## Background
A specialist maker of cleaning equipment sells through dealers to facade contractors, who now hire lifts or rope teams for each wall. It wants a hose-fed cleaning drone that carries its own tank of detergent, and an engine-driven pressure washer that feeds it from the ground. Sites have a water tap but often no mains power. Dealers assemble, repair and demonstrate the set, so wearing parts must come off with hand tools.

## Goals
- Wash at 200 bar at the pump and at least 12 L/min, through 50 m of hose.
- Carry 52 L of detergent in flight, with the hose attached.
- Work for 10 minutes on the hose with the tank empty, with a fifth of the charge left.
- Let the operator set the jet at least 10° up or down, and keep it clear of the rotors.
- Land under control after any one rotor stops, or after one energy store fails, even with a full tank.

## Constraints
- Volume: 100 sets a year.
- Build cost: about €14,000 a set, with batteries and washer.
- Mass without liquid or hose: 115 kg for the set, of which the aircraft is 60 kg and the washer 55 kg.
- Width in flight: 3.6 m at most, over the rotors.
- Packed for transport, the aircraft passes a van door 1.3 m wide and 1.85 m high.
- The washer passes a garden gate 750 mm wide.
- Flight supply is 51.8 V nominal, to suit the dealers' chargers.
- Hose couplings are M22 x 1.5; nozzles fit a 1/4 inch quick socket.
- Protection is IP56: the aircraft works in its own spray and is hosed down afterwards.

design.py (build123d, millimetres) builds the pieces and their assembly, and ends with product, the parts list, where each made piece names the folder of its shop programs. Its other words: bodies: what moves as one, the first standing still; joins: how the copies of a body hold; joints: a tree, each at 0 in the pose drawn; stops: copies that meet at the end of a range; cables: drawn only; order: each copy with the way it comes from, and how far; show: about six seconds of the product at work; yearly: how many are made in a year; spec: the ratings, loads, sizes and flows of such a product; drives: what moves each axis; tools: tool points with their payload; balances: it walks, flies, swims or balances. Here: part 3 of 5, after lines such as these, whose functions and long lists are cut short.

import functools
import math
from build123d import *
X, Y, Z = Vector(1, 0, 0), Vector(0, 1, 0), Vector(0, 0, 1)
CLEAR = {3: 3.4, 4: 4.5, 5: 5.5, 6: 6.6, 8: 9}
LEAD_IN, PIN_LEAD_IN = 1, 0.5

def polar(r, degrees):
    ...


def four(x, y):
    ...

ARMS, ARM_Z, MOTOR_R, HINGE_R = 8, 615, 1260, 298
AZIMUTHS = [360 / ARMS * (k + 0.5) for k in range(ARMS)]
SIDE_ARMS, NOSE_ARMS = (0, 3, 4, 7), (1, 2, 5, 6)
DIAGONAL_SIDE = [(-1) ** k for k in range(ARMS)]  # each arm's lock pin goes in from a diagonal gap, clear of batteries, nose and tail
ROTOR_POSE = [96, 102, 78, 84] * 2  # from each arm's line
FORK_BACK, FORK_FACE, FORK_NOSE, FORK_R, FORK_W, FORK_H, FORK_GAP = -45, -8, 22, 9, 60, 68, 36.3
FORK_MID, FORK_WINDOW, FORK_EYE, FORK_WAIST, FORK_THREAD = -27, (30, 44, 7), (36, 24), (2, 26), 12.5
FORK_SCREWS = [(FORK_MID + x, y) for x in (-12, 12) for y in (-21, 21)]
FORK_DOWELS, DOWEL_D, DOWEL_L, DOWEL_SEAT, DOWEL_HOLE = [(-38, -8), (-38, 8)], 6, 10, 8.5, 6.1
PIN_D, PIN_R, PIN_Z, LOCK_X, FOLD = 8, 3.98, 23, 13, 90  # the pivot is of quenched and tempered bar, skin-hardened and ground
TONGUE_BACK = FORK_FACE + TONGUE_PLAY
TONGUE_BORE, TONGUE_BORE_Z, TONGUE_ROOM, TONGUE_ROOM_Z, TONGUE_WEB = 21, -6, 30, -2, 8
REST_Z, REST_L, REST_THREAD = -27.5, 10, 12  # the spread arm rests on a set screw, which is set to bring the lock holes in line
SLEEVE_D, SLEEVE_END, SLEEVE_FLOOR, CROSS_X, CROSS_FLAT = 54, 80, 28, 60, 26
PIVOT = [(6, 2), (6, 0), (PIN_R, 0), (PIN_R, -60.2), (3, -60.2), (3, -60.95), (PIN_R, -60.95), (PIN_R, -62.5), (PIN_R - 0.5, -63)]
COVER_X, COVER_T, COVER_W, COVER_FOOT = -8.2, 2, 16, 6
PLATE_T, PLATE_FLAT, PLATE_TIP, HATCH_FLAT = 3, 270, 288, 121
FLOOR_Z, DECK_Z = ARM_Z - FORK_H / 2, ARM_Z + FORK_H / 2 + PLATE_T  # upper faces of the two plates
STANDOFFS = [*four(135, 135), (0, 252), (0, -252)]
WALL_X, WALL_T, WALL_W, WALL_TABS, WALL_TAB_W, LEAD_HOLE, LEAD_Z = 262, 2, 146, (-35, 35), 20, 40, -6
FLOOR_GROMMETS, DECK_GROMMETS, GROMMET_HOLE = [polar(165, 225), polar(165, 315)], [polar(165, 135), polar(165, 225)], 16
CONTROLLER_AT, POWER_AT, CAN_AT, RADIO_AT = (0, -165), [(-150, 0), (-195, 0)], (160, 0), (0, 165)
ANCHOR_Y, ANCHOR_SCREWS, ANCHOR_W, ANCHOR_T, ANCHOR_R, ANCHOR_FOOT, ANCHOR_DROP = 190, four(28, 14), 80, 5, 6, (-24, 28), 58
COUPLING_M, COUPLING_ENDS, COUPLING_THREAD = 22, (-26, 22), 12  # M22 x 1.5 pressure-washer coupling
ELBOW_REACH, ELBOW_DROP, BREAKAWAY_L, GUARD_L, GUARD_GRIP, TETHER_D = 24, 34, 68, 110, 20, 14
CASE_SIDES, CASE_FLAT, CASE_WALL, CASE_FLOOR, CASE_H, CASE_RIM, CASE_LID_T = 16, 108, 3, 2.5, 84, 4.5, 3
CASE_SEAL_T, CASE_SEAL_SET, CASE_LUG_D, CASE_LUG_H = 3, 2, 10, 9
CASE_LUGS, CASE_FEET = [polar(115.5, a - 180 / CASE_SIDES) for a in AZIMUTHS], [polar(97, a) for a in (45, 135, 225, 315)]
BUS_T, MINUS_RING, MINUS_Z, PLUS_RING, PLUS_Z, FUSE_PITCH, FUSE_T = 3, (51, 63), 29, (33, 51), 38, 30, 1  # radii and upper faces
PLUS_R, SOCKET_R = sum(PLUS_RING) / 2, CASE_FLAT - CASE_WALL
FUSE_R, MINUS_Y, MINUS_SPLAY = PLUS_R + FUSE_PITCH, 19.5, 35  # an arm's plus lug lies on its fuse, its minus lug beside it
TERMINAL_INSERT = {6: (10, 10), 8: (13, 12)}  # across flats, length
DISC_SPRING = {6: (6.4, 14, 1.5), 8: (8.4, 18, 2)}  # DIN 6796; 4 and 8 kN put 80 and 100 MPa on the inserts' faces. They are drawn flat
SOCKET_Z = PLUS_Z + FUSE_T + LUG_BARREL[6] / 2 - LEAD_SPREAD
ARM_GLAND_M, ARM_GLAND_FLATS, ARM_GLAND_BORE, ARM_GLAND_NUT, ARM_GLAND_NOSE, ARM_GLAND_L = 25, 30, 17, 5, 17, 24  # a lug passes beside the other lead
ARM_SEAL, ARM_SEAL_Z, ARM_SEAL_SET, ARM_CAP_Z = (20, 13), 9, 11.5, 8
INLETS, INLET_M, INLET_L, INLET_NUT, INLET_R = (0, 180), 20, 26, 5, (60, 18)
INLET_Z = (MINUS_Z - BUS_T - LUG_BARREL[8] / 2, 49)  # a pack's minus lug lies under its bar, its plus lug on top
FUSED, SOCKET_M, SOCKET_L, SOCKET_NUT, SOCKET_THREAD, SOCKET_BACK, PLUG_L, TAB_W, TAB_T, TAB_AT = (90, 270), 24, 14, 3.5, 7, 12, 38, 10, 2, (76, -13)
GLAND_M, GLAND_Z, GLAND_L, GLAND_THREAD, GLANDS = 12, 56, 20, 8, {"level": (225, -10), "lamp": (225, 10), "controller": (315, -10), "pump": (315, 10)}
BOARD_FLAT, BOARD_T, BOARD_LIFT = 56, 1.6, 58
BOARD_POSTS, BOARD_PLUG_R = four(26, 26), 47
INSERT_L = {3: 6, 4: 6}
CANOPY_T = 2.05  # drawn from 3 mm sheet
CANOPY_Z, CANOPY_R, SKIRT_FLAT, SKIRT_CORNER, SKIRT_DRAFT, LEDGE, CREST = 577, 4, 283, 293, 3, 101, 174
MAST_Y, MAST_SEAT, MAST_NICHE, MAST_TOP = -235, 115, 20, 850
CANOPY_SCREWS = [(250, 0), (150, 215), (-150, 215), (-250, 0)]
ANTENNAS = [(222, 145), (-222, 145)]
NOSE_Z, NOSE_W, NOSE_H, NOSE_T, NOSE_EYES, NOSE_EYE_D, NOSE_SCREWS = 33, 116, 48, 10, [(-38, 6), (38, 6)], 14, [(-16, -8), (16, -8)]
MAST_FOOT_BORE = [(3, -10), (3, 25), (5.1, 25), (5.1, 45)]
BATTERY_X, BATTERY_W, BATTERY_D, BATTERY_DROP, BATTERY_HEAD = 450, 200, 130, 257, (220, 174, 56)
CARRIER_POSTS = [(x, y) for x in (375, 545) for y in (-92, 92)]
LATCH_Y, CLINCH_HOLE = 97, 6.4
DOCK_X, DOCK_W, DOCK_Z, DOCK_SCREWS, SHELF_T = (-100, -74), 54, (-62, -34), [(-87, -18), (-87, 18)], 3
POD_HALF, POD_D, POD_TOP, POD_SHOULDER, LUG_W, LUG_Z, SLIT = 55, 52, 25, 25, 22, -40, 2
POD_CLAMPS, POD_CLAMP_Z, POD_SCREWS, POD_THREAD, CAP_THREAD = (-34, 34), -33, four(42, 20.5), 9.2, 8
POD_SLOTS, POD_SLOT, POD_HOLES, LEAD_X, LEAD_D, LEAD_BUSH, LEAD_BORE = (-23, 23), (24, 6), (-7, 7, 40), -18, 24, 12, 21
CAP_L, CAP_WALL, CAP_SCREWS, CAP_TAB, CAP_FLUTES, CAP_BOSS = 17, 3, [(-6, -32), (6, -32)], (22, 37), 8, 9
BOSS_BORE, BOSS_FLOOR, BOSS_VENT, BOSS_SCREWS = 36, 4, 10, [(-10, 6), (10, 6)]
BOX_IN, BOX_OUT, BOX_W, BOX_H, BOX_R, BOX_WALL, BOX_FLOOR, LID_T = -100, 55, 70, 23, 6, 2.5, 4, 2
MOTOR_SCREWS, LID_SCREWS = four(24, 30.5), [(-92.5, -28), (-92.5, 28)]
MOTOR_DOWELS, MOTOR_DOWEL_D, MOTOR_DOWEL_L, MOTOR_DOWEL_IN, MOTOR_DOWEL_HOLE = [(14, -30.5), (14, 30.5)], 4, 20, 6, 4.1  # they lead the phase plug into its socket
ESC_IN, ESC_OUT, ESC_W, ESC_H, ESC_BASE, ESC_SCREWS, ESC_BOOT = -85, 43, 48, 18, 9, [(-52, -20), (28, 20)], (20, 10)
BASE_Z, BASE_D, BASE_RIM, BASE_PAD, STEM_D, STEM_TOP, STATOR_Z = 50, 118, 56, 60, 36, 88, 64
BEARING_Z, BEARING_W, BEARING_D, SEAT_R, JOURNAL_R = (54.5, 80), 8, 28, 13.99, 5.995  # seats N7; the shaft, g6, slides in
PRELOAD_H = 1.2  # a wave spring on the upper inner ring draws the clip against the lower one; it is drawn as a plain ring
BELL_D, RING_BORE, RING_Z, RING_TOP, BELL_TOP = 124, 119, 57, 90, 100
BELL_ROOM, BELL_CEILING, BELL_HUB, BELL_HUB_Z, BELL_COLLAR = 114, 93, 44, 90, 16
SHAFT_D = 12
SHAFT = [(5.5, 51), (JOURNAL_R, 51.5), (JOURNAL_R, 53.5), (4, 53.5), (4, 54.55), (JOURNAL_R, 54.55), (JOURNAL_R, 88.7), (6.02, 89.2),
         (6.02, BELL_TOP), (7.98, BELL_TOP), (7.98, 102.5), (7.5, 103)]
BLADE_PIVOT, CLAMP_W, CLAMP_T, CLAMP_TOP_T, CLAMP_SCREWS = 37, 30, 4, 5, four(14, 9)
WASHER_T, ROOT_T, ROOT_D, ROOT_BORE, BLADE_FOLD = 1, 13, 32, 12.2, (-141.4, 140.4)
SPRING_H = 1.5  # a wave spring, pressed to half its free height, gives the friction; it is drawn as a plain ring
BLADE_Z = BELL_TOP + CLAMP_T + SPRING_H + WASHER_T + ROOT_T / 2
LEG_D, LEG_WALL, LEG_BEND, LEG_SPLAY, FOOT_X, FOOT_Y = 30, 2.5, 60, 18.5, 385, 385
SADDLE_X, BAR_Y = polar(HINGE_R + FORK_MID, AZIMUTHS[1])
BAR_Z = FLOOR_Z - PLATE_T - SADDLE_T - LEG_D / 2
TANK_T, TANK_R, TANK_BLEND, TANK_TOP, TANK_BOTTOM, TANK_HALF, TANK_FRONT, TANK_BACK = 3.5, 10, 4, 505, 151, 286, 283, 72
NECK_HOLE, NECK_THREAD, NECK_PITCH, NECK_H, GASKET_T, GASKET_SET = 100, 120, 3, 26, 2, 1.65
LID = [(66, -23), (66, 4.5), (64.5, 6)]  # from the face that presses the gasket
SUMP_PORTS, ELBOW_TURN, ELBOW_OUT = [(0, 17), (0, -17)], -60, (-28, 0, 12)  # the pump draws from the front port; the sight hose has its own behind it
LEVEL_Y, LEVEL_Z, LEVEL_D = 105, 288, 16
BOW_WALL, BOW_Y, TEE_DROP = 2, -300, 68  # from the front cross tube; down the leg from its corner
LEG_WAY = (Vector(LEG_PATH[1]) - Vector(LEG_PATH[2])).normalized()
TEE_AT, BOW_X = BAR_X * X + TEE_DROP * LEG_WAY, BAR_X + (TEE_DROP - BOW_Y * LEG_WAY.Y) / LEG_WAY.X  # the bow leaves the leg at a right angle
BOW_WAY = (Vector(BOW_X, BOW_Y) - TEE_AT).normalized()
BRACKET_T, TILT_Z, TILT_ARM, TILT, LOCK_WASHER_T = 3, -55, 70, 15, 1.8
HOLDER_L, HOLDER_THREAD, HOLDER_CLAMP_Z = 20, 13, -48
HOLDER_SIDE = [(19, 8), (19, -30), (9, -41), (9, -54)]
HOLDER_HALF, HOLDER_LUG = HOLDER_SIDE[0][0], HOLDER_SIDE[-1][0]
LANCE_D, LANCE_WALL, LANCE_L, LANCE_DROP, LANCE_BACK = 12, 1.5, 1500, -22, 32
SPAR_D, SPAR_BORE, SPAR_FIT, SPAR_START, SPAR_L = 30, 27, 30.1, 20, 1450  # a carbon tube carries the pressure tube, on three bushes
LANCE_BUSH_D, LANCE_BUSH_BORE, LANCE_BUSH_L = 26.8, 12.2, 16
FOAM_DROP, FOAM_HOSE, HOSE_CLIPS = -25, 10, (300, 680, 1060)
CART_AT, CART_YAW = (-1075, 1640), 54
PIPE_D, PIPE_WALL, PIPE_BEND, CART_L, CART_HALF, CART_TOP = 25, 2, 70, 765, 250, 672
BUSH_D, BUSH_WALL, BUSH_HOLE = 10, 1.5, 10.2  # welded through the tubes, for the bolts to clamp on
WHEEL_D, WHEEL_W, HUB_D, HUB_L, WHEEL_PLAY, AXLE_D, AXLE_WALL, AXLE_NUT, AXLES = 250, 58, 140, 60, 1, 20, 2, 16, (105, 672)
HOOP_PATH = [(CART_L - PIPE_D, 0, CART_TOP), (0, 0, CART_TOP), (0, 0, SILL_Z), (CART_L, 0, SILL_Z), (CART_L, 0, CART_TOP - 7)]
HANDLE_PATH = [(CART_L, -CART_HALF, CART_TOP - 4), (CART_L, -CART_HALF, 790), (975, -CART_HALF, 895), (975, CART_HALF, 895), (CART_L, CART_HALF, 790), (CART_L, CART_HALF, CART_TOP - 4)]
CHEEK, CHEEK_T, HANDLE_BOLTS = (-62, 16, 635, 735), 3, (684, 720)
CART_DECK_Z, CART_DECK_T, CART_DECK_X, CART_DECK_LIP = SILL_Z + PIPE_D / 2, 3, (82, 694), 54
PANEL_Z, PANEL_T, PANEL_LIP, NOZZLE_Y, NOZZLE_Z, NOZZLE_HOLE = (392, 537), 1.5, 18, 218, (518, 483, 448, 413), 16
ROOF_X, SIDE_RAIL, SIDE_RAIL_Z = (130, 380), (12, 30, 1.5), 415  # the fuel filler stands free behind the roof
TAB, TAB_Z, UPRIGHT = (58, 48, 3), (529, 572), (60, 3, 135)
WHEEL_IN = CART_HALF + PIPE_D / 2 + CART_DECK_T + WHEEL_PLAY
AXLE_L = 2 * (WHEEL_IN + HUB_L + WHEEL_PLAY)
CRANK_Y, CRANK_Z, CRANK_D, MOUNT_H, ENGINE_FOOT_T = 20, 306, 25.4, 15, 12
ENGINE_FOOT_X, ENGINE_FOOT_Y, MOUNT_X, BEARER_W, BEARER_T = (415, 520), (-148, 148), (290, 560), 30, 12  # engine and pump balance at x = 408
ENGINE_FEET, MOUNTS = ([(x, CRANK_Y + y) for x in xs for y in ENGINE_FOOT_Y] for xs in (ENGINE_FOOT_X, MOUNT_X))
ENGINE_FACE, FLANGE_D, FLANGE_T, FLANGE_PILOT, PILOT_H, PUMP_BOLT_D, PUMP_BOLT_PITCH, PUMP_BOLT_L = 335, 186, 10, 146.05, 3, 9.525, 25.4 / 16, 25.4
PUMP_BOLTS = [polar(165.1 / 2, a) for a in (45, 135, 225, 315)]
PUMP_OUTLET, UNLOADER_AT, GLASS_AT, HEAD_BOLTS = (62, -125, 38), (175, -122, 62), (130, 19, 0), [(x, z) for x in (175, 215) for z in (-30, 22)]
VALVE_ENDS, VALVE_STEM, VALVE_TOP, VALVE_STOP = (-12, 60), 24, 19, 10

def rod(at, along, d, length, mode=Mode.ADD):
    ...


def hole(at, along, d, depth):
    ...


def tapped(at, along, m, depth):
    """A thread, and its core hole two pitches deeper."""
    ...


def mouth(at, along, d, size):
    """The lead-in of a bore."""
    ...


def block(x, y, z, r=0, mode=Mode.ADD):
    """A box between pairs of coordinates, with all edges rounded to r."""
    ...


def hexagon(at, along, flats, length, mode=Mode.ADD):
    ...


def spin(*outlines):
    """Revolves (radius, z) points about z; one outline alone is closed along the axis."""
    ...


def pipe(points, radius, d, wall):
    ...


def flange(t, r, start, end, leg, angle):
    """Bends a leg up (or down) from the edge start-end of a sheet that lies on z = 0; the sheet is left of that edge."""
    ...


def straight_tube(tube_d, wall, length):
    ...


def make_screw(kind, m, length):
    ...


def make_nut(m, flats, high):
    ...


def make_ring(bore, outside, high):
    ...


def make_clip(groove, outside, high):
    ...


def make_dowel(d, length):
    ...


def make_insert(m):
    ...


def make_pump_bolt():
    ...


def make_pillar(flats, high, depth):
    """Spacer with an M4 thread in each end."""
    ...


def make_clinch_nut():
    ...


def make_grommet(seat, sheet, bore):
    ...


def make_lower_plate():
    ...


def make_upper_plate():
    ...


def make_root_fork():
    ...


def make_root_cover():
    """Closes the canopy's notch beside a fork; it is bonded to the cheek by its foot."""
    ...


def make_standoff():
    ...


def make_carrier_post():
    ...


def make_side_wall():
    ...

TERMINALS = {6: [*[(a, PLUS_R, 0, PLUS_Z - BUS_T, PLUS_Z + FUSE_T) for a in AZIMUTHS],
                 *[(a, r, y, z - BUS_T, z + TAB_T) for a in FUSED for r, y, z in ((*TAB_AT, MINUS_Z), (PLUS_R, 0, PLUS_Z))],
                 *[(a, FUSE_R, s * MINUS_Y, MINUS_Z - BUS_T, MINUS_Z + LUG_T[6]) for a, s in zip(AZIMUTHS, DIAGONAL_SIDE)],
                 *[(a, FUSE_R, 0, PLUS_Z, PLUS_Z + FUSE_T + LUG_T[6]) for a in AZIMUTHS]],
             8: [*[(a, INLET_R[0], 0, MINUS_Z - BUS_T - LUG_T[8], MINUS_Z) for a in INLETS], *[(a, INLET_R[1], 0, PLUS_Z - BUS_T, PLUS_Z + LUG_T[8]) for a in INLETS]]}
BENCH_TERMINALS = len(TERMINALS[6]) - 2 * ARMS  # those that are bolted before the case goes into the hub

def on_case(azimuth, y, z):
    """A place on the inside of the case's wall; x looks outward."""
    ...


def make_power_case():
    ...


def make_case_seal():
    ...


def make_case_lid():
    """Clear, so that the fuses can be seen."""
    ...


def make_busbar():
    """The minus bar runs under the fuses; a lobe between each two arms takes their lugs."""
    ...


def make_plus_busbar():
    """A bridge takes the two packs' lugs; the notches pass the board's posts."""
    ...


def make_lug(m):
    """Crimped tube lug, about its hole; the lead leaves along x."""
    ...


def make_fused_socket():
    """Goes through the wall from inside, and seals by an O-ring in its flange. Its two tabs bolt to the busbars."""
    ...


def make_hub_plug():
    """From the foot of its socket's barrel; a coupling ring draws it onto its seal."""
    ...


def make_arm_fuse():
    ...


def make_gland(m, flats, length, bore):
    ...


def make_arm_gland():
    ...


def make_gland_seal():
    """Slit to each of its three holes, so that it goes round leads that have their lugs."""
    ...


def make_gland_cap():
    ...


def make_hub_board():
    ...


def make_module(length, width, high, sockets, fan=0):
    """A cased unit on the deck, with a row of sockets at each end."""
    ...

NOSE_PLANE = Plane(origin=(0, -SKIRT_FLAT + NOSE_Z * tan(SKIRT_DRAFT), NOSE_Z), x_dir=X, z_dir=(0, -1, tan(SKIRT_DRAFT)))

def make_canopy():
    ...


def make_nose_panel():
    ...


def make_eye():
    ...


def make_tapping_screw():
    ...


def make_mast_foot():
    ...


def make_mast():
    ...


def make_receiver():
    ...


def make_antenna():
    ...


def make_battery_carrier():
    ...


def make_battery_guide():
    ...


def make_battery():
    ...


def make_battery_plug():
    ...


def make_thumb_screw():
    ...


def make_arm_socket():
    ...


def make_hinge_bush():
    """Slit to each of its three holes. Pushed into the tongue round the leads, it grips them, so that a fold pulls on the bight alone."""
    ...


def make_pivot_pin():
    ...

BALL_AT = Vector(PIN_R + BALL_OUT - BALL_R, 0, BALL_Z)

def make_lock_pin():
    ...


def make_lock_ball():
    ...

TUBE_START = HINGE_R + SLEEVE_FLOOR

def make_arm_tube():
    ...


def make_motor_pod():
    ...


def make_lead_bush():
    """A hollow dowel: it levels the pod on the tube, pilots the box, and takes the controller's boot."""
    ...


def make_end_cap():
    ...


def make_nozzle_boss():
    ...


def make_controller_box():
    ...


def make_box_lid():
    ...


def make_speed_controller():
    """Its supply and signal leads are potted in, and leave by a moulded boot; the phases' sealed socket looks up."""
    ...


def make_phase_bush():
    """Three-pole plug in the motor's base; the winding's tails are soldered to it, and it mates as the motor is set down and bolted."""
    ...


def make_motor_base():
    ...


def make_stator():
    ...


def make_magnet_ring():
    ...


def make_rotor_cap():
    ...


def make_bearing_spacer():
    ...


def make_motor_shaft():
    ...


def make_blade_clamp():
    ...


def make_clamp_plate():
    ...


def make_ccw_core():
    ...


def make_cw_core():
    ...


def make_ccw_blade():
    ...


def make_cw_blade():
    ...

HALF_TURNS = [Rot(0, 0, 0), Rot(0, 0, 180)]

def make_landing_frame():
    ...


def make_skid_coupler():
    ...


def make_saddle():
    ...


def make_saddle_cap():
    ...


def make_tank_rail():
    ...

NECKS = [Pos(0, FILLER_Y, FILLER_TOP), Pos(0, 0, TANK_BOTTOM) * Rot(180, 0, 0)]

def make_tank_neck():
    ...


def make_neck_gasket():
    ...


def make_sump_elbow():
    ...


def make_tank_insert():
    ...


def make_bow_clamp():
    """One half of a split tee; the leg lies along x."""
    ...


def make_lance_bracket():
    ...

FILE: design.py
def make_lance_holder():
    """A slit clamp; one sits on the pivot, one in the slots."""
    with BuildPart() as part:
        with BuildSketch(Plane.XZ):
            Polygon(*HOLDER_SIDE[::-1], *[(-x, z) for x, z in HOLDER_SIDE], align=None)
            fillet(vertices().group_by(Axis.Y)[1], 6.5)
        extrude(amount=HOLDER_L / 2, both=True)
        hole((0, -HOLDER_L / 2, LANCE_DROP), Y, SPAR_FIT, HOLDER_L)
        for s in (1, -1):
            mouth((0, s * HOLDER_L / 2, LANCE_DROP), -s * Y, SPAR_FIT, PIN_LEAD_IN)
            tapped((s * HOLDER_HALF, 0, 0), -s * X, 6, HOLDER_THREAD)
        block((-SLIT / 2, SLIT / 2), (-HOLDER_L, HOLDER_L), (HOLDER_SIDE[-1][1], LANCE_DROP), mode=Mode.SUBTRACT)
        hole((0, 0, HOLDER_CLAMP_Z), -X, CLEAR[5], HOLDER_LUG)
        hole((0, 0, HOLDER_CLAMP_Z), X, 5, HOLDER_LUG)
    return part.part


LANCE_BUSH = [(LANCE_BUSH_D / 2 - 0.5, 0), (LANCE_BUSH_D / 2, 0.5), (LANCE_BUSH_D / 2, LANCE_BUSH_L - 0.5), (LANCE_BUSH_D / 2 - 0.5, LANCE_BUSH_L)]


def make_lance_bush():
    with BuildPart() as part:
        spin(LANCE_BUSH)
        hole((0, 0, 0), Z, LANCE_BUSH_BORE, LANCE_BUSH_L)
    return part.part


def make_lance_tube():
    return straight_tube(LANCE_D, LANCE_WALL, LANCE_L)


def make_hose_swivel():
    """Along z, which is the lance's line; the M22 x 1.5 inlet looks to -x."""
    with BuildPart() as part:
        hexagon((0, 0, 0), Z, 22, 16)
        rod((0, 0, -26), Z, 21, 26)
        rod((0, 0, -14), -X, 16, 28)
        hexagon((-22, 0, -14), -X, 24, 16)
        hole((0, 0, 0), Z, LANCE_D, 16)
        hole((0, 0, -18), Z, 8, 18)
        hole((0, 0, -14), -X, 8, 38)
    return part.part


def make_quick_socket():
    with BuildPart() as part:
        spin([(10.5, -16), (10.5, 10), (11.5, 10), (11.5, 28)], [(5.9, 28), (5.9, 22), (5.4, 21.5), (5.4, 20.5), (5.9, 20), (5.9, 10), (4, 10), (4, 0), (LANCE_D / 2, 0), (LANCE_D / 2, -16)])
    return part.part


def make_nozzle():
    with BuildPart() as part:
        spin([(5.2, -18), (5.85, -17), (5.85, -8), (5.2, -7.5), (5.2, -6.2), (5.85, -5.6), (5.85, 0), (12, 0), (12, 6), (8, 16)], [(5, 16), (0.65, 10), (0.65, 8), (3, 5), (3, -18)])
    return part.part


def make_foam_nozzle():
    """Low-pressure spray nozzle on a pipe clip; its check valve keeps the tank from draining through it."""
    with BuildPart() as part:
        rod((0, 0, 0), Z, SPAR_D + 6, 16)
        block((-5, 5), (FOAM_DROP, 0), (0, 16))
        rod((0, FOAM_DROP, -12), Z, 13, 40)
        hole((0, 0, 0), Z, SPAR_D, 16)
        hole((0, FOAM_DROP, -12), Z, 5, 40)
    return part.part


def make_hose_clip():
    seats = ((0, SPAR_D), (FOAM_DROP, FOAM_HOSE))
    with BuildPart() as part:
        block((-3, 3), (FOAM_DROP, 0), (0, 10))
        for y, d in seats:
            rod((0, y, 0), Z, d + 4, 10)
        for y, d in seats:
            hole((0, y, 0), Z, d, 10)
    return part.part


# Cart
def make_cart_hoop():
    with BuildPart() as part:
        pipe(HOOP_PATH, PIPE_BEND, PIPE_D, PIPE_WALL)
        for x in (0, CART_L):
            hole((x, -PIPE_D, SIDE_RAIL_Z), Y, BUSH_HOLE, 2 * PIPE_D)
    return part.part


def make_cart_handle():
    with BuildPart() as part:
        pipe(HANDLE_PATH, PIPE_BEND, PIPE_D, PIPE_WALL)
        for z in HANDLE_BOLTS:
            hole((CART_L, -2 * CART_HALF, z), Y, BUSH_HOLE, 4 * CART_HALF)
    return part.part


def make_tube_bush():
    return straight_tube(BUSH_D, BUSH_WALL, PIPE_D)


def make_handle_cheek():
    with BuildPart() as part:
        block(CHEEK[:2], CHEEK[2:], (0, CHEEK_T))
        chamfer(edges().filter_by(Axis.Z).group_by(Axis.X)[0].sort_by(Axis.Y)[-1], 38)
        fillet(edges().filter_by(Axis.Z), 4)
        with Locations(*[(0, z) for z in HANDLE_BOLTS]):
            Hole(CLEAR[6] / 2)
    return part.part


def make_star_knob():
    with BuildPart() as part:
        spin([(7, 0), (7, 12), (17, 15), (17, 23), (13, 26)])
        with Locations((0, 0, 20)), PolarLocations(20, 5):
            Cylinder(7, 14, mode=Mode.SUBTRACT)
        hole((0, 0, 0), Z, 6, 14)
    return part.part


DECK_EDGE, DECK_END = CART_HALF + PIPE_D / 2 - CART_DECK_T, CART_HALF - PIPE_D
CART_DECK_FLANGES = [(CART_DECK_T, CART_DECK_T, *edge, -90) for edge in (
    ((CART_DECK_X[0], DECK_END), (CART_DECK_X[0], -DECK_END), 32), ((CART_DECK_X[1], -DECK_END), (CART_DECK_X[1], DECK_END), 32),
    ((CART_DECK_X[0], -DECK_EDGE), (CART_DECK_X[1], -DECK_EDGE), CART_DECK_LIP), ((CART_DECK_X[1], DECK_EDGE), (CART_DECK_X[0], DECK_EDGE), CART_DECK_LIP))]


def make_cart_deck():
    with BuildPart() as part:
        block(CART_DECK_X, (-DECK_EDGE, DECK_EDGE), (0, CART_DECK_T))
        for bend in CART_DECK_FLANGES:
            flange(*bend)
        for x in AXLES:
            hole((x, -2 * CART_HALF, WHEEL_D / 2 - CART_DECK_Z), Y, AXLE_D + 0.3, 4 * CART_HALF)
        for points, d in ((MOUNTS, CLEAR[8]), ([(170, 112), (178, 38), (168, 2)], 12), ([(470, -175)], 30)):  # mounts, drains, oil drain
            for x, y in points:
                hole((x, y, 0), Z, d, CART_DECK_T)
    return part.part


def make_axle():
    with BuildPart() as part:
        rod((0, -AXLE_L / 2, 0), Y, AXLE_D, AXLE_L)
        hole((0, -AXLE_L / 2, 0), Y, AXLE_D - 2 * AXLE_WALL, AXLE_L)
    return part.part


PANEL_FLANGES = [(PANEL_T, PANEL_T, (DECK_END, PANEL_Z[1]), (-DECK_END, PANEL_Z[1]), PANEL_LIP, 90), (PANEL_T, PANEL_T, (-DECK_END, PANEL_Z[0]), (DECK_END, PANEL_Z[0]), PANEL_LIP, 90)]
ROOF_FLANGES = [(PANEL_T, PANEL_T, (ROOF_X[0], DECK_END), (ROOF_X[0], -DECK_END), PANEL_LIP, -90), (PANEL_T, PANEL_T, (ROOF_X[1], -DECK_END), (ROOF_X[1], DECK_END), PANEL_LIP, -90)]


def make_front_panel():
    with BuildPart() as part:
        block((-CART_HALF - 3, CART_HALF + 3), PANEL_Z, (0, PANEL_T))
        for bend in PANEL_FLANGES:
            flange(*bend)
        for z in NOZZLE_Z:
            hole((NOZZLE_Y, z, 0), Z, NOZZLE_HOLE, PANEL_T)
    return part.part

def make_cart_roof():
    with BuildPart() as part:
        block(ROOF_X, (-CART_HALF - 3, CART_HALF + 3), (0, PANEL_T))
        for bend in ROOF_FLANGES:
            flange(*bend)
    return part.part


def make_side_rail():
    w, h, wall = SIDE_RAIL
    with BuildPart() as part:
        with BuildSketch(Plane.YZ.offset(-PIPE_D / 2)):
            RectangleRounded(w, h, 2)
            RectangleRounded(w - 2 * wall, h - 2 * wall, 2 - wall, mode=Mode.SUBTRACT)
        extrude(amount=CART_L + PIPE_D)
        for x in (0, CART_L):
            hole((x, -w, 0), Y, CLEAR[6], 2 * w)
    return part.part


def make_gun_tab():
    with BuildPart() as part:
        block((-5, TAB[0]), (-TAB[1] / 2, TAB[1] / 2), (0, TAB[2]))
        fillet(edges().filter_by(Axis.Z), 3)
        with Locations(*[(TAB[0] - 20, y) for y in (-11, 11)]):
            Hole(CLEAR[5] / 2)
    return part.part


def make_upright():
    with BuildPart() as part:
        block((-UPRIGHT[0] / 2, UPRIGHT[0] / 2), (0, SIDE_RAIL_Z - CART_DECK_Z - 20), (0, UPRIGHT[1]))
        fillet(edges().filter_by(Axis.Z).group_by(Axis.Y)[-1], 8)
        with Locations((-18, 60)):
            Hole(CLEAR[8] / 2)
    return part.part


def make_tyre():
    r, w, seat = WHEEL_D / 2, WHEEL_W / 2, HUB_D / 2
    tread = [p for z in (-12, 0, 12) for p in ((r, z - 2), (r - 2.5, z - 1), (r - 2.5, z + 1), (r, z + 2))]
    with BuildPart() as part:
        with BuildSketch(Plane.XZ) as section:
            with BuildLine():
                Polyline((r - 18, -w), (r - 36, -w), (r - 38, 2 - w), (seat, 5 - w), (seat, w - 5), (r - 38, w - 2), (r - 36, w), (r - 18, w))
                ThreePointArc((r - 18, w), (r - 6, w - 4), (r, 16))
                Polyline((r, 16), *tread[::-1], (r, -16))
                ThreePointArc((r, -16), (r - 6, 4 - w), (r - 18, -w))
            make_face()
        revolve(section.sketch, Axis.Z)
    return part.part


def make_wheel_hub():
    r, w, end = HUB_D / 2, WHEEL_W / 2 - 4, HUB_L / 2
    with BuildPart() as part:
        spin([(17, -end), (19, -6), (r - 8, -6), (r - 5, -w), (r, -w), (r, w), (r - 5, w), (r - 8, 6), (19, 6), (17, end)], [(AXLE_D / 2 + 0.15, end), (AXLE_D / 2 + 0.15, -end)])
        with PolarLocations(r / 2 + 5, 6):
            Box(r - 19, 9, 2 * w - 8)
    return part.part


def make_engine_mount():
    with BuildPart() as part:
        spin([(4, -14), (4, 0), (20, 0), (17, MOUNT_H / 2), (20, MOUNT_H)])
        hole((0, 0, MOUNT_H), -Z, 8, 10)
    return part.part


def make_engine_bearer():
    """Reaches forward under the pump, so that the set stands between its mounts."""
    with BuildPart() as part:
        block((MOUNT_X[0] - BEARER_W / 2, MOUNT_X[1] + BEARER_W / 2), (-BEARER_W / 2, BEARER_W / 2), (-BEARER_T / 2, BEARER_T / 2))
        for xs, d in ((MOUNT_X, CLEAR[8]), (ENGINE_FOOT_X, 8)):
            with Locations(*[(x, 0) for x in xs]):
                Hole(d / 2)
    return part.part


# Engine and pump: along x, about the crankshaft
ENGINE_SOLE = CART_DECK_Z + CART_DECK_T + MOUNT_H + BEARER_T - CRANK_Z


def make_engine_block():
    with BuildPart() as part:
        block((360, 545), (-120, 120), (ENGINE_SOLE + 4, 112), 22)
        block((392, 543), (-168, 168), (ENGINE_SOLE, ENGINE_SOLE + ENGINE_FOOT_T), 3)
        rod((348, 0, 0), X, 224, 20)
        rod((ENGINE_FACE, 0, 0), X, FLANGE_D, 20)
        for k in range(12):  # cover bolts
            hexagon((348, *polar(101, 30 * k + 15)), -X, 13, 6)
        for x in (385, 440, 467, 495):  # ribs
            block((x, x + 6), (-132, 132), (ENGINE_SOLE + 6, 40), 2)
        rod((445, 0, 100), Z, 104, 150)
        for k in range(10):  # cooling fins
            block((375, 515), (-72, 72), (122 + 12 * k, 126 + 12 * k))
        block((378, 512), (-66, 66), (244, 296), 10)
        block((398, 492), (-44, 44), (285, 325), 14)
        block((415, 475), (60, 82), (235, 275))  # exhaust port
        block((400, 500), (-86, -60), (170, 200))  # tank bracket
        rod((385, -100, -85), (-0.5, -1, 0.6), 30, 52)  # oil filler
        hexagon((400, -118, ENGINE_SOLE + 26), -Y, 19, 22)
        hole((ENGINE_FACE, 0, 0), X, 35.1, 40)
        hole((ENGINE_FACE, 0, 0), X, FLANGE_PILOT, PILOT_H + 1)
        for y, z in PUMP_BOLTS:
            hole((ENGINE_FACE, y, z), X, PUMP_BOLT_D, 19)
        for x, y in ENGINE_FEET:
            hole((x, y - CRANK_Y, ENGINE_SOLE), Z, CLEAR[8], ENGINE_FOOT_T)
    return part.part


def make_crankshaft():
    with BuildPart() as part:
        rod((ENGINE_FACE + 39.9, 0, 0), -X, 35, 39.9)
        rod((ENGINE_FACE, 0, 0), -X, CRANK_D, 62)
        block((ENGINE_FACE - 62, ENGINE_FACE - 10), (-3.15, 3.15), (0, 15.5))  # key
    return part.part


def make_fuel_tank():
    with BuildPart() as part:
        with BuildSketch(Plane.XZ.offset(86)):
            with Locations((402, 232)):
                RectangleRounded(272, 186, 22)
        with BuildSketch(Plane.XZ.offset(235)):
            with Locations((402, 236)):
                RectangleRounded(248, 154, 20)
        loft()
        fillet(edges().group_by(Axis.Y)[0], 12)
        block((261, 543), (-104, -98), (134, 330), 2.5)  # seam
        rod((455, -165, 305), Z, 64, 34)
        rod((331, -160, 305), Z, 36, 20)  # boss of the lifting eye
        rod((505, -190, 305), Z, 16, 28)  # gauge
        rod((520, -200, 255), X, 14, 34)
        block((312, 500), (-245, -233), (182, 290), 4.9, Mode.SUBTRACT)  # sunk panel
        for k in range(9):
            block((268, 284), (-205, -125), (182 + 13 * k, 186 + 13 * k), 1.5)
    return part.part


def make_silencer():
    with BuildPart() as part:
        rod((292, 142, 245), X, 116, 235)
        fillet(edges(), 9)
        for x in (302, 512):
            rod((x, 142, 245), X, 122, 4)
        block((415, 475), (82, 100), (235, 275))
        rod((470, 142, 245), (0, 1, 0.3), 28, 78)
    return part.part


def make_fan_shroud():
    with BuildPart() as part:
        rod((545, 0, 28), X, 308, 62)
        fillet(edges().group_by(Axis.X)[-1], 26)
        rod((600, 0, 0), X, 190, 52)
        fillet(edges().group_by(Axis.X)[-1], 14)
        for k in range(16):  # air slots of the recoil starter
            hole((652, *polar(62, 22.5 * k)), -X, 14, 5)
        rod((625, -60, 40), (0, -1, 0.55), 14, 125)
        rod((590, -170, 100), X, 20, 70)
    return part.part


def make_air_filter():
    with BuildPart() as part:
        block((300, 375), (-78, 10), (165, 255), 6)
        block((360, 378), (-40, -10), (246, 262))
        with Locations(Plane.YZ.offset(300)), Locations((-34, 210)), GridLocations(13, 14, 5, 5):  # intake holes
            Cylinder(2.5, 6, mode=Mode.SUBTRACT)
    return part.part


def make_governor():
    with BuildPart() as part:
        with BuildSketch(Plane.XZ.offset(132)):
            Polygon((478, -72), (500, -72), (528, 45), (455, 45), (455, 30), (470, 25), align=None)
        extrude(amount=3)
        rod((495, -135, 5), -Y, 22, 10)
        rod((495, -140, 5), (0.55, -0.1, -0.8), 7, 75)
        rod((536, -138, -55), -Y, 22, 22)
    return part.part


def make_pump_case():
    with BuildPart() as part:
        block((140, 268), (-62, 58), (-50, 50), 10)
        block((130, 145), (-20, 58), (-42, 42), 4)
        for y, z in four(29, 32):
            rod((130, 19 + y, z), -X, 13, 7)
        for k in range(6):  # fins
            block((146, 262), (-58, 64), (-38 + 14 * k, -34 + 14 * k))
        rod((262, 0, 0), X, 78, ENGINE_FACE - 262)
        rod((ENGINE_FACE, 0, 0), -X, FLANGE_D, FLANGE_T)
        rod((ENGINE_FACE, 0, 0), X, FLANGE_PILOT - 0.05, PILOT_H)
        rod((200, 10, 48), Z, 24, 20)
        hole((ENGINE_FACE + PILOT_H, 0, 0), -X, 45.1, 75 + PILOT_H)
        for y, z in PUMP_BOLTS:
            hole((ENGINE_FACE, y, z), -X, 10.5, FLANGE_T)
        for x, z in HEAD_BOLTS:
            hole((x, -62, z), Y, 8, 20)
        hole(GLASS_AT, X, 16, 10)
    return part.part


def make_pump_shaft():
    with BuildPart() as part:
        rod((ENGINE_FACE, 0, 0), -X, 45, 74.9)
        hole((ENGINE_FACE, 0, 0), -X, CRANK_D + 0.04, 66)
        block((ENGINE_FACE - 66, ENGINE_FACE), (-3.18, 3.18), (0, 15.7), mode=Mode.SUBTRACT)
    return part.part


def make_pump_head():
    with BuildPart() as part:
        block((135, 255), (-135, -62), (-42, 36), 8)
        for x in (155, 195, 235):  # valve caps
            hexagon((x, -135, -22), -Y, 27, 14)
            hexagon((x, -100, 36), Z, 24, 10)
            rod((x, -128, -20), Z, 30, 54)
        rod((98, -125, -26), X, 32, 45)  # inlet, G1/2
        rod((112, -125, -26), Z, 22, 70)
        rod(PUMP_OUTLET, X, 22, 62)  # outlet, M22 x 1.5
        hexagon((85, *PUMP_OUTLET[1:]), X, 26, 12)
        rod(UNLOADER_AT, -Z, 26, 32)
        rod(UNLOADER_AT, Z, 10, 20)
        for x, z in HEAD_BOLTS:
            hole((x, -126, z), Y, CLEAR[8], 64)
            hole((x, -126, z), -Y, 14, 30)
        hole((98, -125, -26), X, 19, 20)
        hole(PUMP_OUTLET, X, 8, 30)
    return part.part


def make_unloader_knob():
    with BuildPart() as part:
        spin([(20, 0), (23, 34), (29, 36), (29, 42)])
        with Locations((0, 0, 16)), PolarLocations(23, 10):
            Cylinder(4, 34, mode=Mode.SUBTRACT)
        hole((0, 0, 0), Z, 10, 22)
    return part.part


def make_valve_body():
    """Along x, from the pump's outlet; M22 x 1.5, female to male."""
    start, end = VALVE_ENDS
    with BuildPart() as part:
        hexagon((start, 0, 0), X, 27, end - start - 14)
        rod((end, 0, 0), -X, COUPLING_M, 14)
        rod((VALVE_STEM, 0, 0), Z, 28, VALVE_TOP)
        rod((VALVE_STEM - VALVE_STOP, 0, VALVE_TOP), Z, 4, 3)
        hole((start, 0, 0), X, COUPLING_M, -start)
        hole((0, 0, 0), X, 8, end)
        hole((VALVE_STEM, 0, VALVE_TOP), -Z, 8, 10)
    return part.part


def make_valve_lever():
    with BuildPart() as part:
        with BuildSketch():
            Circle(14)
            with Locations((28, 0)):
                RectangleRounded(56, 14, 6)
            SlotArc(Edge.make_circle(VALVE_STOP, start_angle=90, end_angle=180), 4.04, mode=Mode.SUBTRACT)
        extrude(amount=3)
        rod((0, 0, 0), -Z, 7.96, 9)
    return part.part


def make_oil_glass():
    with BuildPart() as part:
        hexagon((0, 0, 0), Z, 28, 5)
        rod((0, 0, 5), Z, 20, 2)
        rod((0, 0, 0), -Z, 16, 8)
    return part.part


# Places
def aim(at, along):
    return Plane(origin=at, z_dir=along).location


ARM = [Pos(0, 0, ARM_Z) * Rot(0, 0, a) for a in AZIMUTHS]
ROOT = [p * Pos(HINGE_R, 0, 0) for p in ARM]
POD = [p * Pos(MOTOR_R, 0, 0) for p in ARM]
ROTOR = [p * Rot(0, 0, a) for p, a in zip(POD, ROTOR_POSE)]
BLADES = [p * turn * Pos(BLADE_PIVOT, 0, BLADE_Z) for p in ROTOR for turn in HALF_TURNS]
BOX_TOP = POD_TOP + BOX_H
CANOPY = Pos(0, 0, CANOPY_Z)
NOSE = CANOPY * NOSE_PLANE.location
CASE = Pos(0, 0, FLOOR_Z)
SOCKETS = [CASE * on_case(a, 0, SOCKET_Z) for a in FUSED]
ARM_GLANDS = [CASE * on_case(a, 0, SOCKET_Z) for a in AZIMUTHS]
INLET_GLANDS = [CASE * on_case(a, 0, z) for z in INLET_Z for a in INLETS]
GLAND_AT = {name: CASE * on_case(a, y, GLAND_Z) for name, (a, y) in GLANDS.items()}
STACKS = {m: [(CASE * Rot(0, 0, a) * Pos(r, y), low, high) for a, r, y, low, high in terminals] for m, terminals in TERMINALS.items()}
MINUS_LUGS = [p * Pos(0, 0, MINUS_Z) * Rot(0, 0, -s * MINUS_SPLAY) for (p, *_), s in zip(STACKS[6][BENCH_TERMINALS:], DIAGONAL_SIDE)]
PLUS_LUGS = [p * Pos(0, 0, PLUS_Z + FUSE_T) for p, *_ in STACKS[6][-ARMS:]]
INLET_LUGS = [*[p * Pos(0, 0, MINUS_Z - BUS_T) * Rot(180, 0, 0) for p, *_ in STACKS[8][:2]], *[p * Pos(0, 0, PLUS_Z) for p, *_ in STACKS[8][2:]]]
OUTWARD = Plane.YZ.location
OUTSIDE = OUTWARD * Pos(0, 0, CASE_WALL)
LOCKS = [p * Plane(origin=(LOCK_X, s * FORK_W / 2, -PIN_Z), x_dir=-Z, z_dir=s * Y).location for p, s in zip(ROOT, DIAGONAL_SIDE)]
BOARD_Z = FLOOR_Z + BOARD_LIFT
UNDER_Z = FLOOR_Z - PLATE_T
BATTERIES = [turn * Pos(BATTERY_X, 0, DECK_Z + PLATE_T) for turn in HALF_TURNS]
SADDLES = [(x, y) for y in (-BAR_Y, BAR_Y) for x in (SADDLE_X, -SADDLE_X)]
UNDER_FORKS = [(k, x, y) for k in range(ARMS) for x, y in FORK_SCREWS]
LEG_BOLTS = [(k, x, y) for k, x, y in UNDER_FORKS if k in NOSE_ARMS and abs(Vector(x - FORK_MID, y).rotate(Axis.Z, AZIMUTHS[k]).Y) > LEG_D / 2]
FORK_BOLTS = [*[(-1, *bolt) for bolt in UNDER_FORKS if bolt not in LEG_BOLTS], *[(1, *bolt) for bolt in UNDER_FORKS]]
ANCHOR = Pos(0, ANCHOR_Y, UNDER_Z - ANCHOR_T)
COUPLING = aim((0, ANCHOR_Y + ANCHOR_FOOT[1] + ANCHOR_R + ANCHOR_T, UNDER_Z - ANCHOR_DROP), Y)
TETHER = Pos(COUPLING.position + (COUPLING_ENDS[1] - COUPLING_THREAD + ELBOW_REACH) * Y)
BREAKAWAY = TETHER * Pos(0, 0, COUPLING_THREAD - ELBOW_DROP)
CAPS = [p * Pos(0, 0, NECK_H + GASKET_SET) for p in NECKS]
PORTS = [CAPS[0], *[CAPS[1] * Pos(x, y) * turn for (x, y), turn in zip(SUMP_PORTS, HALF_TURNS)]]
BREATHER, *ELBOWS = (p * Pos(0, 0, LID[-1][1] + GASKET_SET) * Rot(0, 0, ELBOW_TURN) for p in PORTS)
CANOPY_LIFT = CANOPY_Z + LEDGE - CANOPY_T - DECK_Z
BOW = Pos(0, -BAR_Y, BAR_Z)
TEE_OUT = BOW_WAY.cross(LEG_WAY)
TEES = [BOW * Plane(*[(s * v.X, v.Y, v.Z) for v in (TEE_AT, s * LEG_WAY, TEE_OUT)]).location for s in (1, -1)]  # z looks outboard
HOLDER = BOW * Pos(0, BOW_Y, TILT_Z)
HOLDERS = [HOLDER * Pos(0, y, 0) for y in (0, -TILT_ARM)]
LANCE = HOLDER * Pos(0, LANCE_BACK, LANCE_DROP) * Rot(90, 0, 0)  # z runs along the lance
CART = Pos(*CART_AT) * Rot(0, 0, CART_YAW)
ENGINE = CART * Pos(0, CRANK_Y, CRANK_Z)
VALVE = ENGINE * Pos(PUMP_OUTLET) * Rot(0, 0, 180)
LEVER = VALVE * Pos(VALVE_STEM, 0, VALVE_TOP)
WHEELS = [CART * aim((x, s * (WHEEL_IN + HUB_L / 2), WHEEL_D / 2), s * Y) for x in AXLES for s in (-1, 1)]
UPRIGHT_PLANE = Rot(90, 0, 0)
PANEL = CART * Plane(origin=(-PIPE_D / 2 - PANEL_T, 0, 0), x_dir=Y, z_dir=X).location
HOLSTERS = [PANEL * Pos(NOZZLE_Y, z, -2) * Rot(180, 0, 0) for z in NOZZLE_Z]
CHEEK_OUT = PIPE_D / 2 + CHEEK_T
SIDE_RAILS = [CART * Pos(0, s * (CART_HALF + PIPE_D / 2 + SIDE_RAIL[0] / 2), SIDE_RAIL_Z) for s in (-1, 1)]
SLEEVE_L = SIDE_RAIL[0] - 2 * SIDE_RAIL[2] - 0.2  # slides into the raw tube
BUSHES = [CART * Pos(x, y - PIPE_D / 2, z) * Rot(0, 0, 90) for points in ([(x, SIDE_RAIL_Z) for x in (0, CART_L)], [(CART_L, z) for z in HANDLE_BOLTS])
          for y in (-CART_HALF, CART_HALF) for x, z in points]

if __name__ == "__main__":
    fork, socket, pivot, lock, tube, pod = make_root_fork(), make_arm_socket(), make_pivot_pin(), make_lock_pin(), make_arm_tube(), make_motor_pod()
    end_cap, boss, box, lid, esc = make_end_cap(), make_nozzle_boss(), make_controller_box(), make_box_lid(), make_speed_controller()
    base, stator, magnets, rotor_cap, shaft, spacer = make_motor_base(), make_stator(), make_magnet_ring(), make_rotor_cap(), make_motor_shaft(), make_bearing_spacer()
    clamp, clamp_plate, ccw_blade, cw_blade = make_blade_clamp(), make_clamp_plate(), make_ccw_blade(), make_cw_blade()
    ccw_core, cw_core = make_ccw_core(), make_cw_core()
    standoff, carrier_post, carrier, wall, guide, cover = make_standoff(), make_carrier_post(), make_battery_carrier(), make_side_wall(), make_battery_guide(), make_root_cover()
    fused_socket, hub_plug, fuse, gland, inlet_gland = make_fused_socket(), make_hub_plug(), make_arm_fuse(), make_gland(GLAND_M, 15, GLAND_L, 6.5), make_gland(INLET_M, 24, INLET_L, 13)
    arm_gland, gland_seal, gland_cap, sump_elbow = make_arm_gland(), make_gland_seal(), make_gland_cap(), make_sump_elbow()
    inserts, fork_dowel, motor_dowel = {m: make_insert(m) for m in INSERT_L}, make_dowel(DOWEL_D, DOWEL_L), make_dowel(MOTOR_DOWEL_D, MOTOR_DOWEL_L)
    ball, hinge_bush, lead_bush, phase_bush = make_lock_ball(), make_hinge_bush(), make_lead_bush(), make_phase_bush()
    tee, bracket, holder, lance_bush = make_bow_clamp(), make_lance_bracket(), make_lance_holder(), make_lance_bush()
    bearer, pump_bolt, tab, power_module = make_engine_bearer(), make_pump_bolt(), make_gun_tab(), make_module(54, 36, 16, 1)
    battery, plug, thumb_screw, antenna, tapping_screw = make_battery(), make_battery_plug(), make_thumb_screw(), make_antenna(), make_tapping_screw()
    frame, coupler, saddle, saddle_cap, rail = make_landing_frame(), make_skid_coupler(), make_saddle(), make_saddle_cap(), make_tank_rail()
    neck, gasket, insert, nozzle = make_tank_neck(), make_neck_gasket(), make_tank_insert(), make_nozzle()
    hoop, cheek, axle, side_rail, knob, tyre, wheel_hub, mount = make_cart_hoop(), make_handle_cheek(), make_axle(), make_side_rail(), make_star_knob(), make_tyre(), make_wheel_hub(), make_engine_mount()
    pivot_clip, shaft_clip = make_clip(6, 12, 0.7), make_clip(8, 16, 1)
    canopy_spacer, level_seal = make_pillar(7, CANOPY_LIFT, 9), make_grommet(LEVEL_D, TANK_T, 11)
    grommet, lead_grommet, holster = make_grommet(GROMMET_HOLE, PLATE_T, 11), make_grommet(LEAD_HOLE, WALL_T, 30), make_grommet(NOZZLE_HOLE, PANEL_T, 11.3)
    nut5, nut6, nut8 = make_nut(5, 8, 6.2), make_nut(6, 10, 7), make_nut(8, 13, 9.2)
    clinch_nut, hose_clip, bush = make_clinch_nut(), make_hose_clip(), make_tube_bush()
    assembly = Compound(children=[
        Pos(0, 0, UNDER_Z) * make_lower_plate(),  # Lower plate-1
        Pos(0, 0, DECK_Z - PLATE_T) * make_upper_plate(),  # Upper plate-1
        *[p * fork for p in ROOT],  # Root fork
        *[p * aim((x, y, s * (FORK_H / 2 + PLATE_T)), -s * Z) * fork_dowel for p in ROOT for s in (-1, 1) for x, y in FORK_DOWELS],  # Fork dowel
        *[p * aim((TONGUE_BACK, 0, REST_Z), X) * make_screw("set", 6, REST_L) for p in ROOT],  # Rest screw
        *[p * Rot(a, 0, 0) * Pos(COVER_X, FORK_W / 2, 0) * cover for p in ROOT for a in (0, 180)],  # Root cover
        *[ROOT[k] * aim((x, y, s * (FORK_H / 2 + PLATE_T * (1 + (k in SIDE_ARMS)))), s * Z) * make_screw("button", 5, 14) for s, k, x, y in FORK_BOLTS],  # Fork screw
        *[Pos(x, y, FLOOR_Z) * standoff for x, y in STANDOFFS],  # Standoff
        *[aim((x, y, z), s * Z) * make_screw("button", 4, 12) for z, s in ((UNDER_Z, -1), (DECK_Z, 1)) for x, y in STANDOFFS],  # Standoff screw
        *[turn * Plane.YZ.shift_origin((0, 0, ARM_Z)).offset(WALL_X).location * wall for turn in HALF_TURNS],  # Side wall
        *[turn * aim((WALL_X, 0, ARM_Z + LEAD_Z), X) * lead_grommet for turn in HALF_TURNS],  # Lead grommet
        *[Pos(x, y, z) * grommet for points, z in ((FLOOR_GROMMETS, UNDER_Z), (DECK_GROMMETS, DECK_Z - PLATE_T)) for x, y in points],  # Plate grommet
        CASE * make_power_case(),  # Power case-1
        *[p * Pos(0, 0, low - TERMINAL_INSERT[6][1]) * make_nut(6, *TERMINAL_INSERT[6]) for p, low, high in STACKS[6]],  # Busbar insert
        *[p * Pos(0, 0, low - TERMINAL_INSERT[8][1]) * make_nut(8, *TERMINAL_INSERT[8]) for p, low, high in STACKS[8]],  # Inlet insert
        *[CASE * Pos(x, y, BOARD_LIFT) * inserts[3] for x, y in BOARD_POSTS],  # Board insert
        *[CASE * aim((x, y, z), s * Z) * inserts[4] for points, z, s in ((CASE_FEET, 0, -1), (CASE_LUGS, CASE_H + CASE_SEAL_SET, 1)) for x, y in points],  # Case insert
        CASE * Pos(0, 0, MINUS_Z - BUS_T) * make_busbar(),  # Busbar-1
        CASE * Pos(0, 0, PLUS_Z - BUS_T) * make_plus_busbar(),  # Plus busbar-1
        *[p * fused_socket for p in SOCKETS],  # Fused socket
        *[p * OUTSIDE * make_nut(SOCKET_M, 28, SOCKET_NUT) for p in SOCKETS],  # Socket nut
        *[p * OUTWARD * hub_plug for p in SOCKETS],  # Hub plug
        *[CASE * Rot(0, 0, a) * Pos(PLUS_R, 0, PLUS_Z) * fuse for a in AZIMUTHS],  # Arm fuse
        *[p * make_lug(6) for p in MINUS_LUGS + PLUS_LUGS],  # Arm lug
        *[p * make_lug(8) for p in INLET_LUGS],  # Inlet lug
        *[p * Pos(0, 0, high) * make_ring(*DISC_SPRING[6]) for p, low, high in STACKS[6]],  # Busbar washer
        *[p * Pos(0, 0, high) * make_ring(*DISC_SPRING[8]) for p, low, high in STACKS[8]],  # Inlet washer
        *[p * Pos(0, 0, high + DISC_SPRING[6][2]) * make_screw("button", 6, 16) for p, low, high in STACKS[6]],  # Busbar screw
        *[p * Pos(0, 0, high + DISC_SPRING[8][2]) * make_screw("button", 8, 20) for p, low, high in STACKS[8]],  # Inlet screw
        *[p * OUTSIDE * arm_gland for p in ARM_GLANDS],  # Arm gland
        *[p * OUTWARD * Pos(0, 0, -ARM_GLAND_NUT) * make_nut(ARM_GLAND_M, ARM_GLAND_FLATS, ARM_GLAND_NUT) for p in ARM_GLANDS],  # Arm gland nut
        *[p * OUTSIDE * Pos(0, 0, ARM_SEAL_Z) * gland_seal for p in ARM_GLANDS],  # Gland seal
        *[p * OUTSIDE * gland_cap for p in ARM_GLANDS],  # Gland cap
        *[p * OUTSIDE * inlet_gland for p in INLET_GLANDS],  # Inlet gland
        *[p * OUTWARD * Pos(0, 0, -INLET_NUT) * make_nut(INLET_M, 26, INLET_NUT) for p in INLET_GLANDS],  # Inlet nut
        *[p * OUTSIDE * gland for p in GLAND_AT.values()],  # Case gland
        *[p * OUTWARD * Pos(0, 0, -4) * make_nut(GLAND_M, 15, 4) for p in GLAND_AT.values()],  # Gland nut
        CASE * Pos(0, 0, CASE_H) * make_case_seal(),  # Case seal-1
        CASE * Pos(0, 0, CASE_H + CASE_SEAL_SET) * make_case_lid(),  # Case lid-1
        *[CASE * aim((x, y, z), s * Z) * make_screw("button", 4, 8) for points, z, s in ((CASE_FEET, -PLATE_T, -1), (CASE_LUGS, CASE_H + CASE_SEAL_SET + CASE_LID_T, 1)) for x, y in points],  # Case screw
        Pos(0, 0, BOARD_Z) * make_hub_board(),  # Hub board-1
        *[Pos(x, y, BOARD_Z + BOARD_T) * make_screw("button", 3, 8) for x, y in BOARD_POSTS],  # Board screw
        Pos(*CONTROLLER_AT, DECK_Z) * make_module(76, 58, 22, 4),  # Flight controller-1
        *[Pos(x, y, DECK_Z) * Rot(0, 0, 90) * power_module for x, y in POWER_AT],  # Power module
        Pos(*CAN_AT, DECK_Z) * Rot(0, 0, 90) * make_module(62, 50, 16, 3),  # CAN hub-1
        Pos(*RADIO_AT, DECK_Z) * make_module(80, 64, 26, 3, 40),  # Radio-1
        *[Pos(x, y, DECK_Z) * canopy_spacer for x, y in CANOPY_SCREWS],  # Canopy spacer
        *[aim((x, y, DECK_Z - PLATE_T), -Z) * make_screw("button", 4, 10) for x, y in CANOPY_SCREWS],  # Spacer screw
        CANOPY * make_canopy(),  # Canopy-1
        *[CANOPY * Pos(x, y, LEDGE) * make_screw("button", 4, 10) for x, y in CANOPY_SCREWS],  # Canopy screw
        NOSE * make_nose_panel(),  # Nose panel-1
        *[NOSE * aim((x, y, -CANOPY_T), -Z) * tapping_screw for x, y in NOSE_SCREWS],  # Nose screw
        NOSE * Pos(*NOSE_EYES[0]) * make_eye(),  # Camera-1
        NOSE * Pos(*NOSE_EYES[1]) * make_eye(),  # Lamp-1
        CANOPY * Pos(0, MAST_Y, MAST_SEAT) * make_mast_foot(),  # Mast foot-1
        CANOPY * aim((0, MAST_Y, MAST_SEAT - CANOPY_T), -Z) * make_nut(12, 18, 6),  # Mast nut-1
        CANOPY * Pos(0, MAST_Y, MAST_SEAT + MAST_FOOT_BORE[1][1]) * Rot(0, -90, 0) * make_mast(),  # Mast-1
        Pos(0, MAST_Y, MAST_TOP) * make_receiver(),  # Satellite receiver-1
        *[CANOPY * Pos(x, y, LEDGE) * antenna for x, y in ANTENNAS],  # Antenna
        *[CANOPY * aim((x, y, LEDGE - CANOPY_T), -Z) * make_nut(6, 10, 3) for x, y in ANTENNAS],  # Antenna nut
        *[turn * Pos(0, 0, z) * carrier for z in (UNDER_Z - PLATE_T, DECK_Z) for turn in HALF_TURNS],  # Battery carrier
        *[p * aim((0, y, -PLATE_T), -Z) * clinch_nut for p in BATTERIES for y in (LATCH_Y, -LATCH_Y)],  # Battery nut

        *[turn * Pos(x, y, UNDER_Z) * carrier_post for turn in HALF_TURNS for x, y in CARRIER_POSTS],  # Carrier post
        *[turn * aim((x, y, z), s * Z) * make_screw("button", 4, 12) for z, s in ((UNDER_Z - PLATE_T, -1), (DECK_Z + PLATE_T, 1)) for turn in HALF_TURNS for x, y in CARRIER_POSTS],  # Carrier screw
        *[p * battery for p in BATTERIES],  # Battery
        *[p * Pos(0, y, 5) * thumb_screw for p in BATTERIES for y in (LATCH_Y, -LATCH_Y)],  # Battery screw
        *[p * guide for p in BATTERIES],  # Battery guide
        *[p * plug for p in BATTERIES],  # Battery plug
        *[p * aim((x, y, DOCK_Z[0] - SHELF_T), -Z) * make_screw("button", 4, 10) for p in BATTERIES for x, y in DOCK_SCREWS],  # Plug screw
        *[p * socket for p in ROOT],  # Arm socket
        *[p * Pos(TONGUE_BACK, 0, TONGUE_BORE_Z) * OUTWARD * hinge_bush for p in ROOT],  # Hinge bush
        *[p * aim((0, FORK_W / 2, PIN_Z), Y) * pivot for p in ROOT],  # Pivot pin
        *[p * Plane(origin=(0, FORK_W / 2 + PIVOT[5][1], PIN_Z), x_dir=-X, z_dir=Y).location * pivot_clip for p in ROOT],  # Pivot clip
        *[p * lock for p in LOCKS],  # Lock pin
        *[p * Pos(BALL_AT) * ball for p in LOCKS],  # Lock ball
        *[p * Pos(TUBE_START, 0, 0) * tube for p in ARM],  # Arm tube
        *[p * aim((CROSS_X, CROSS_FLAT, 0), Y) * make_screw("button", 5, 60) for p in ROOT],  # Cross bolt
        *[p * aim((CROSS_X, -CROSS_FLAT, 0), -Y) * nut5 for p in ROOT],  # Cross nut
        *[p * pod for p in POD],  # Motor pod
        *[p * aim((x, -LUG_W / 2, POD_CLAMP_Z), -Y) * make_screw("cap", 5, 20) for p in POD for x in POD_CLAMPS],  # Pod screw
        *[p * Plane.YZ.offset(POD_HALF).location * end_cap for p in POD],  # End cap
        *[p * aim((POD_HALF + CAP_WALL, y, z), X) * make_screw("button", 3, 10) for p in POD for y, z in CAP_SCREWS],  # Cap screw
        *[POD[k] * Pos(0, 0, LUG_Z) * boss for k in SIDE_ARMS],  # Nozzle boss
        *[POD[k] * aim((x, y, LUG_Z - BOSS_FLOOR), -Z) * make_screw("button", 4, 12) for k in SIDE_ARMS for x, y in BOSS_SCREWS],  # Boss screw
        *[p * Pos(LEAD_X, 0, POD_TOP + BOX_FLOOR - LEAD_BUSH) * lead_bush for p in POD],  # Lead bush
        *[p * Pos(0, 0, POD_TOP) * box for p in POD],  # Controller box
        *[p * Pos(x, y, POD_TOP + BOX_FLOOR) * make_screw("sunk", 4, 12) for p in POD for x, y in POD_SCREWS],  # Box screw
        *[p * Pos(0, 0, POD_TOP + BOX_FLOOR) * esc for p in POD],  # Speed controller
        *[p * Pos(x, y, POD_TOP + BOX_FLOOR + ESC_BASE) * make_screw("button", 3, 12) for p in POD for x, y in ESC_SCREWS],  # Controller screw
        *[p * Pos(x, y, BOX_TOP - MOTOR_DOWEL_IN) * motor_dowel for p in POD for x, y in MOTOR_DOWELS],  # Motor dowel
        *[p * Pos(0, 0, BOX_TOP) * lid for p in POD],  # Box lid
        *[p * Pos(x, y, BASE_Z) * make_screw("button", 3, 8) for p in POD for x, y in LID_SCREWS],  # Lid screw
        *[p * base for p in POD],  # Motor base
        *[p * phase_bush for p in POD],  # Phase bush
        *[p * aim((x, y, POD_TOP), -Z) * make_screw("cap", 4, 35) for p in POD for x, y in MOTOR_SCREWS],  # Motor screw
        *[p * Pos(0, 0, z) * make_ring(17.7, BEARING_D, BEARING_W) for p in POD for z in BEARING_Z],  # Bearing outer
        *[p * Pos(0, 0, z) * make_ring(SHAFT_D, 17.1, BEARING_W) for p in ROTOR for z in BEARING_Z],  # Bearing inner
        *[p * Pos(0, 0, BEARING_Z[0] + BEARING_W) * spacer for p in ROTOR],  # Bearing spacer
        *[p * Pos(0, 0, STATOR_Z) * stator for p in POD],  # Stator
        *[p * Pos(0, 0, RING_Z) * magnets for p in ROTOR],  # Magnet ring
        *[p * rotor_cap for p in ROTOR],  # Rotor cap
        *[p * shaft for p in ROTOR],  # Motor shaft
        *[p * Pos(0, 0, SHAFT[3][1]) * shaft_clip for p in ROTOR],  # Shaft clip
        *[p * Pos(0, 0, STEM_TOP) * make_ring(12.4, BELL_COLLAR, PRELOAD_H) for p in ROTOR],  # Bearing spring
        *[p * Pos(0, 0, BELL_TOP) * clamp for p in ROTOR],  # Blade clamp
        *[p * Pos(x, y, BELL_TOP + CLAMP_T) * make_screw("button", 4, 12) for p in ROTOR for x, y in CLAMP_SCREWS],  # Clamp screw
        *[p * Pos(0, 0, -ROOT_T / 2 - WASHER_T - SPRING_H) * make_ring(14, 20, SPRING_H) for p in BLADES],  # Blade spring
        *[p * Pos(0, 0, z) * make_ring(12.4, 28, WASHER_T) for z in (-ROOT_T / 2 - WASHER_T, ROOT_T / 2) for p in BLADES],  # Blade washer
        *[p * ccw_blade for k, p in enumerate(BLADES) if k // 2 % 2 == 0],  # CCW blade
        *[p * cw_blade for k, p in enumerate(BLADES) if k // 2 % 2 == 1],  # CW blade
        *[p * ccw_core for k, p in enumerate(BLADES) if k // 2 % 2 == 0],  # CCW core
        *[p * cw_core for k, p in enumerate(BLADES) if k // 2 % 2 == 1],  # CW core
        *[p * Pos(0, 0, BLADE_Z + ROOT_T / 2 + WASHER_T) * clamp_plate for p in ROTOR],  # Clamp plate
        *[p * Pos(0, 0, ROOT_T / 2 + WASHER_T + CLAMP_TOP_T) * make_screw("sunk", 6, 16) for p in BLADES],  # Blade screw
        *[turn * frame for turn in HALF_TURNS],  # Landing frame
        *[aim((s * FOOT_X, 0, LEG_D / 2), Y) * coupler for s in (1, -1)],  # Skid coupler
        *[Pos(x, y, FLOOR_Z - PLATE_T) * Rot(180, 0, 0) * saddle for x, y in SADDLES],  # Saddle
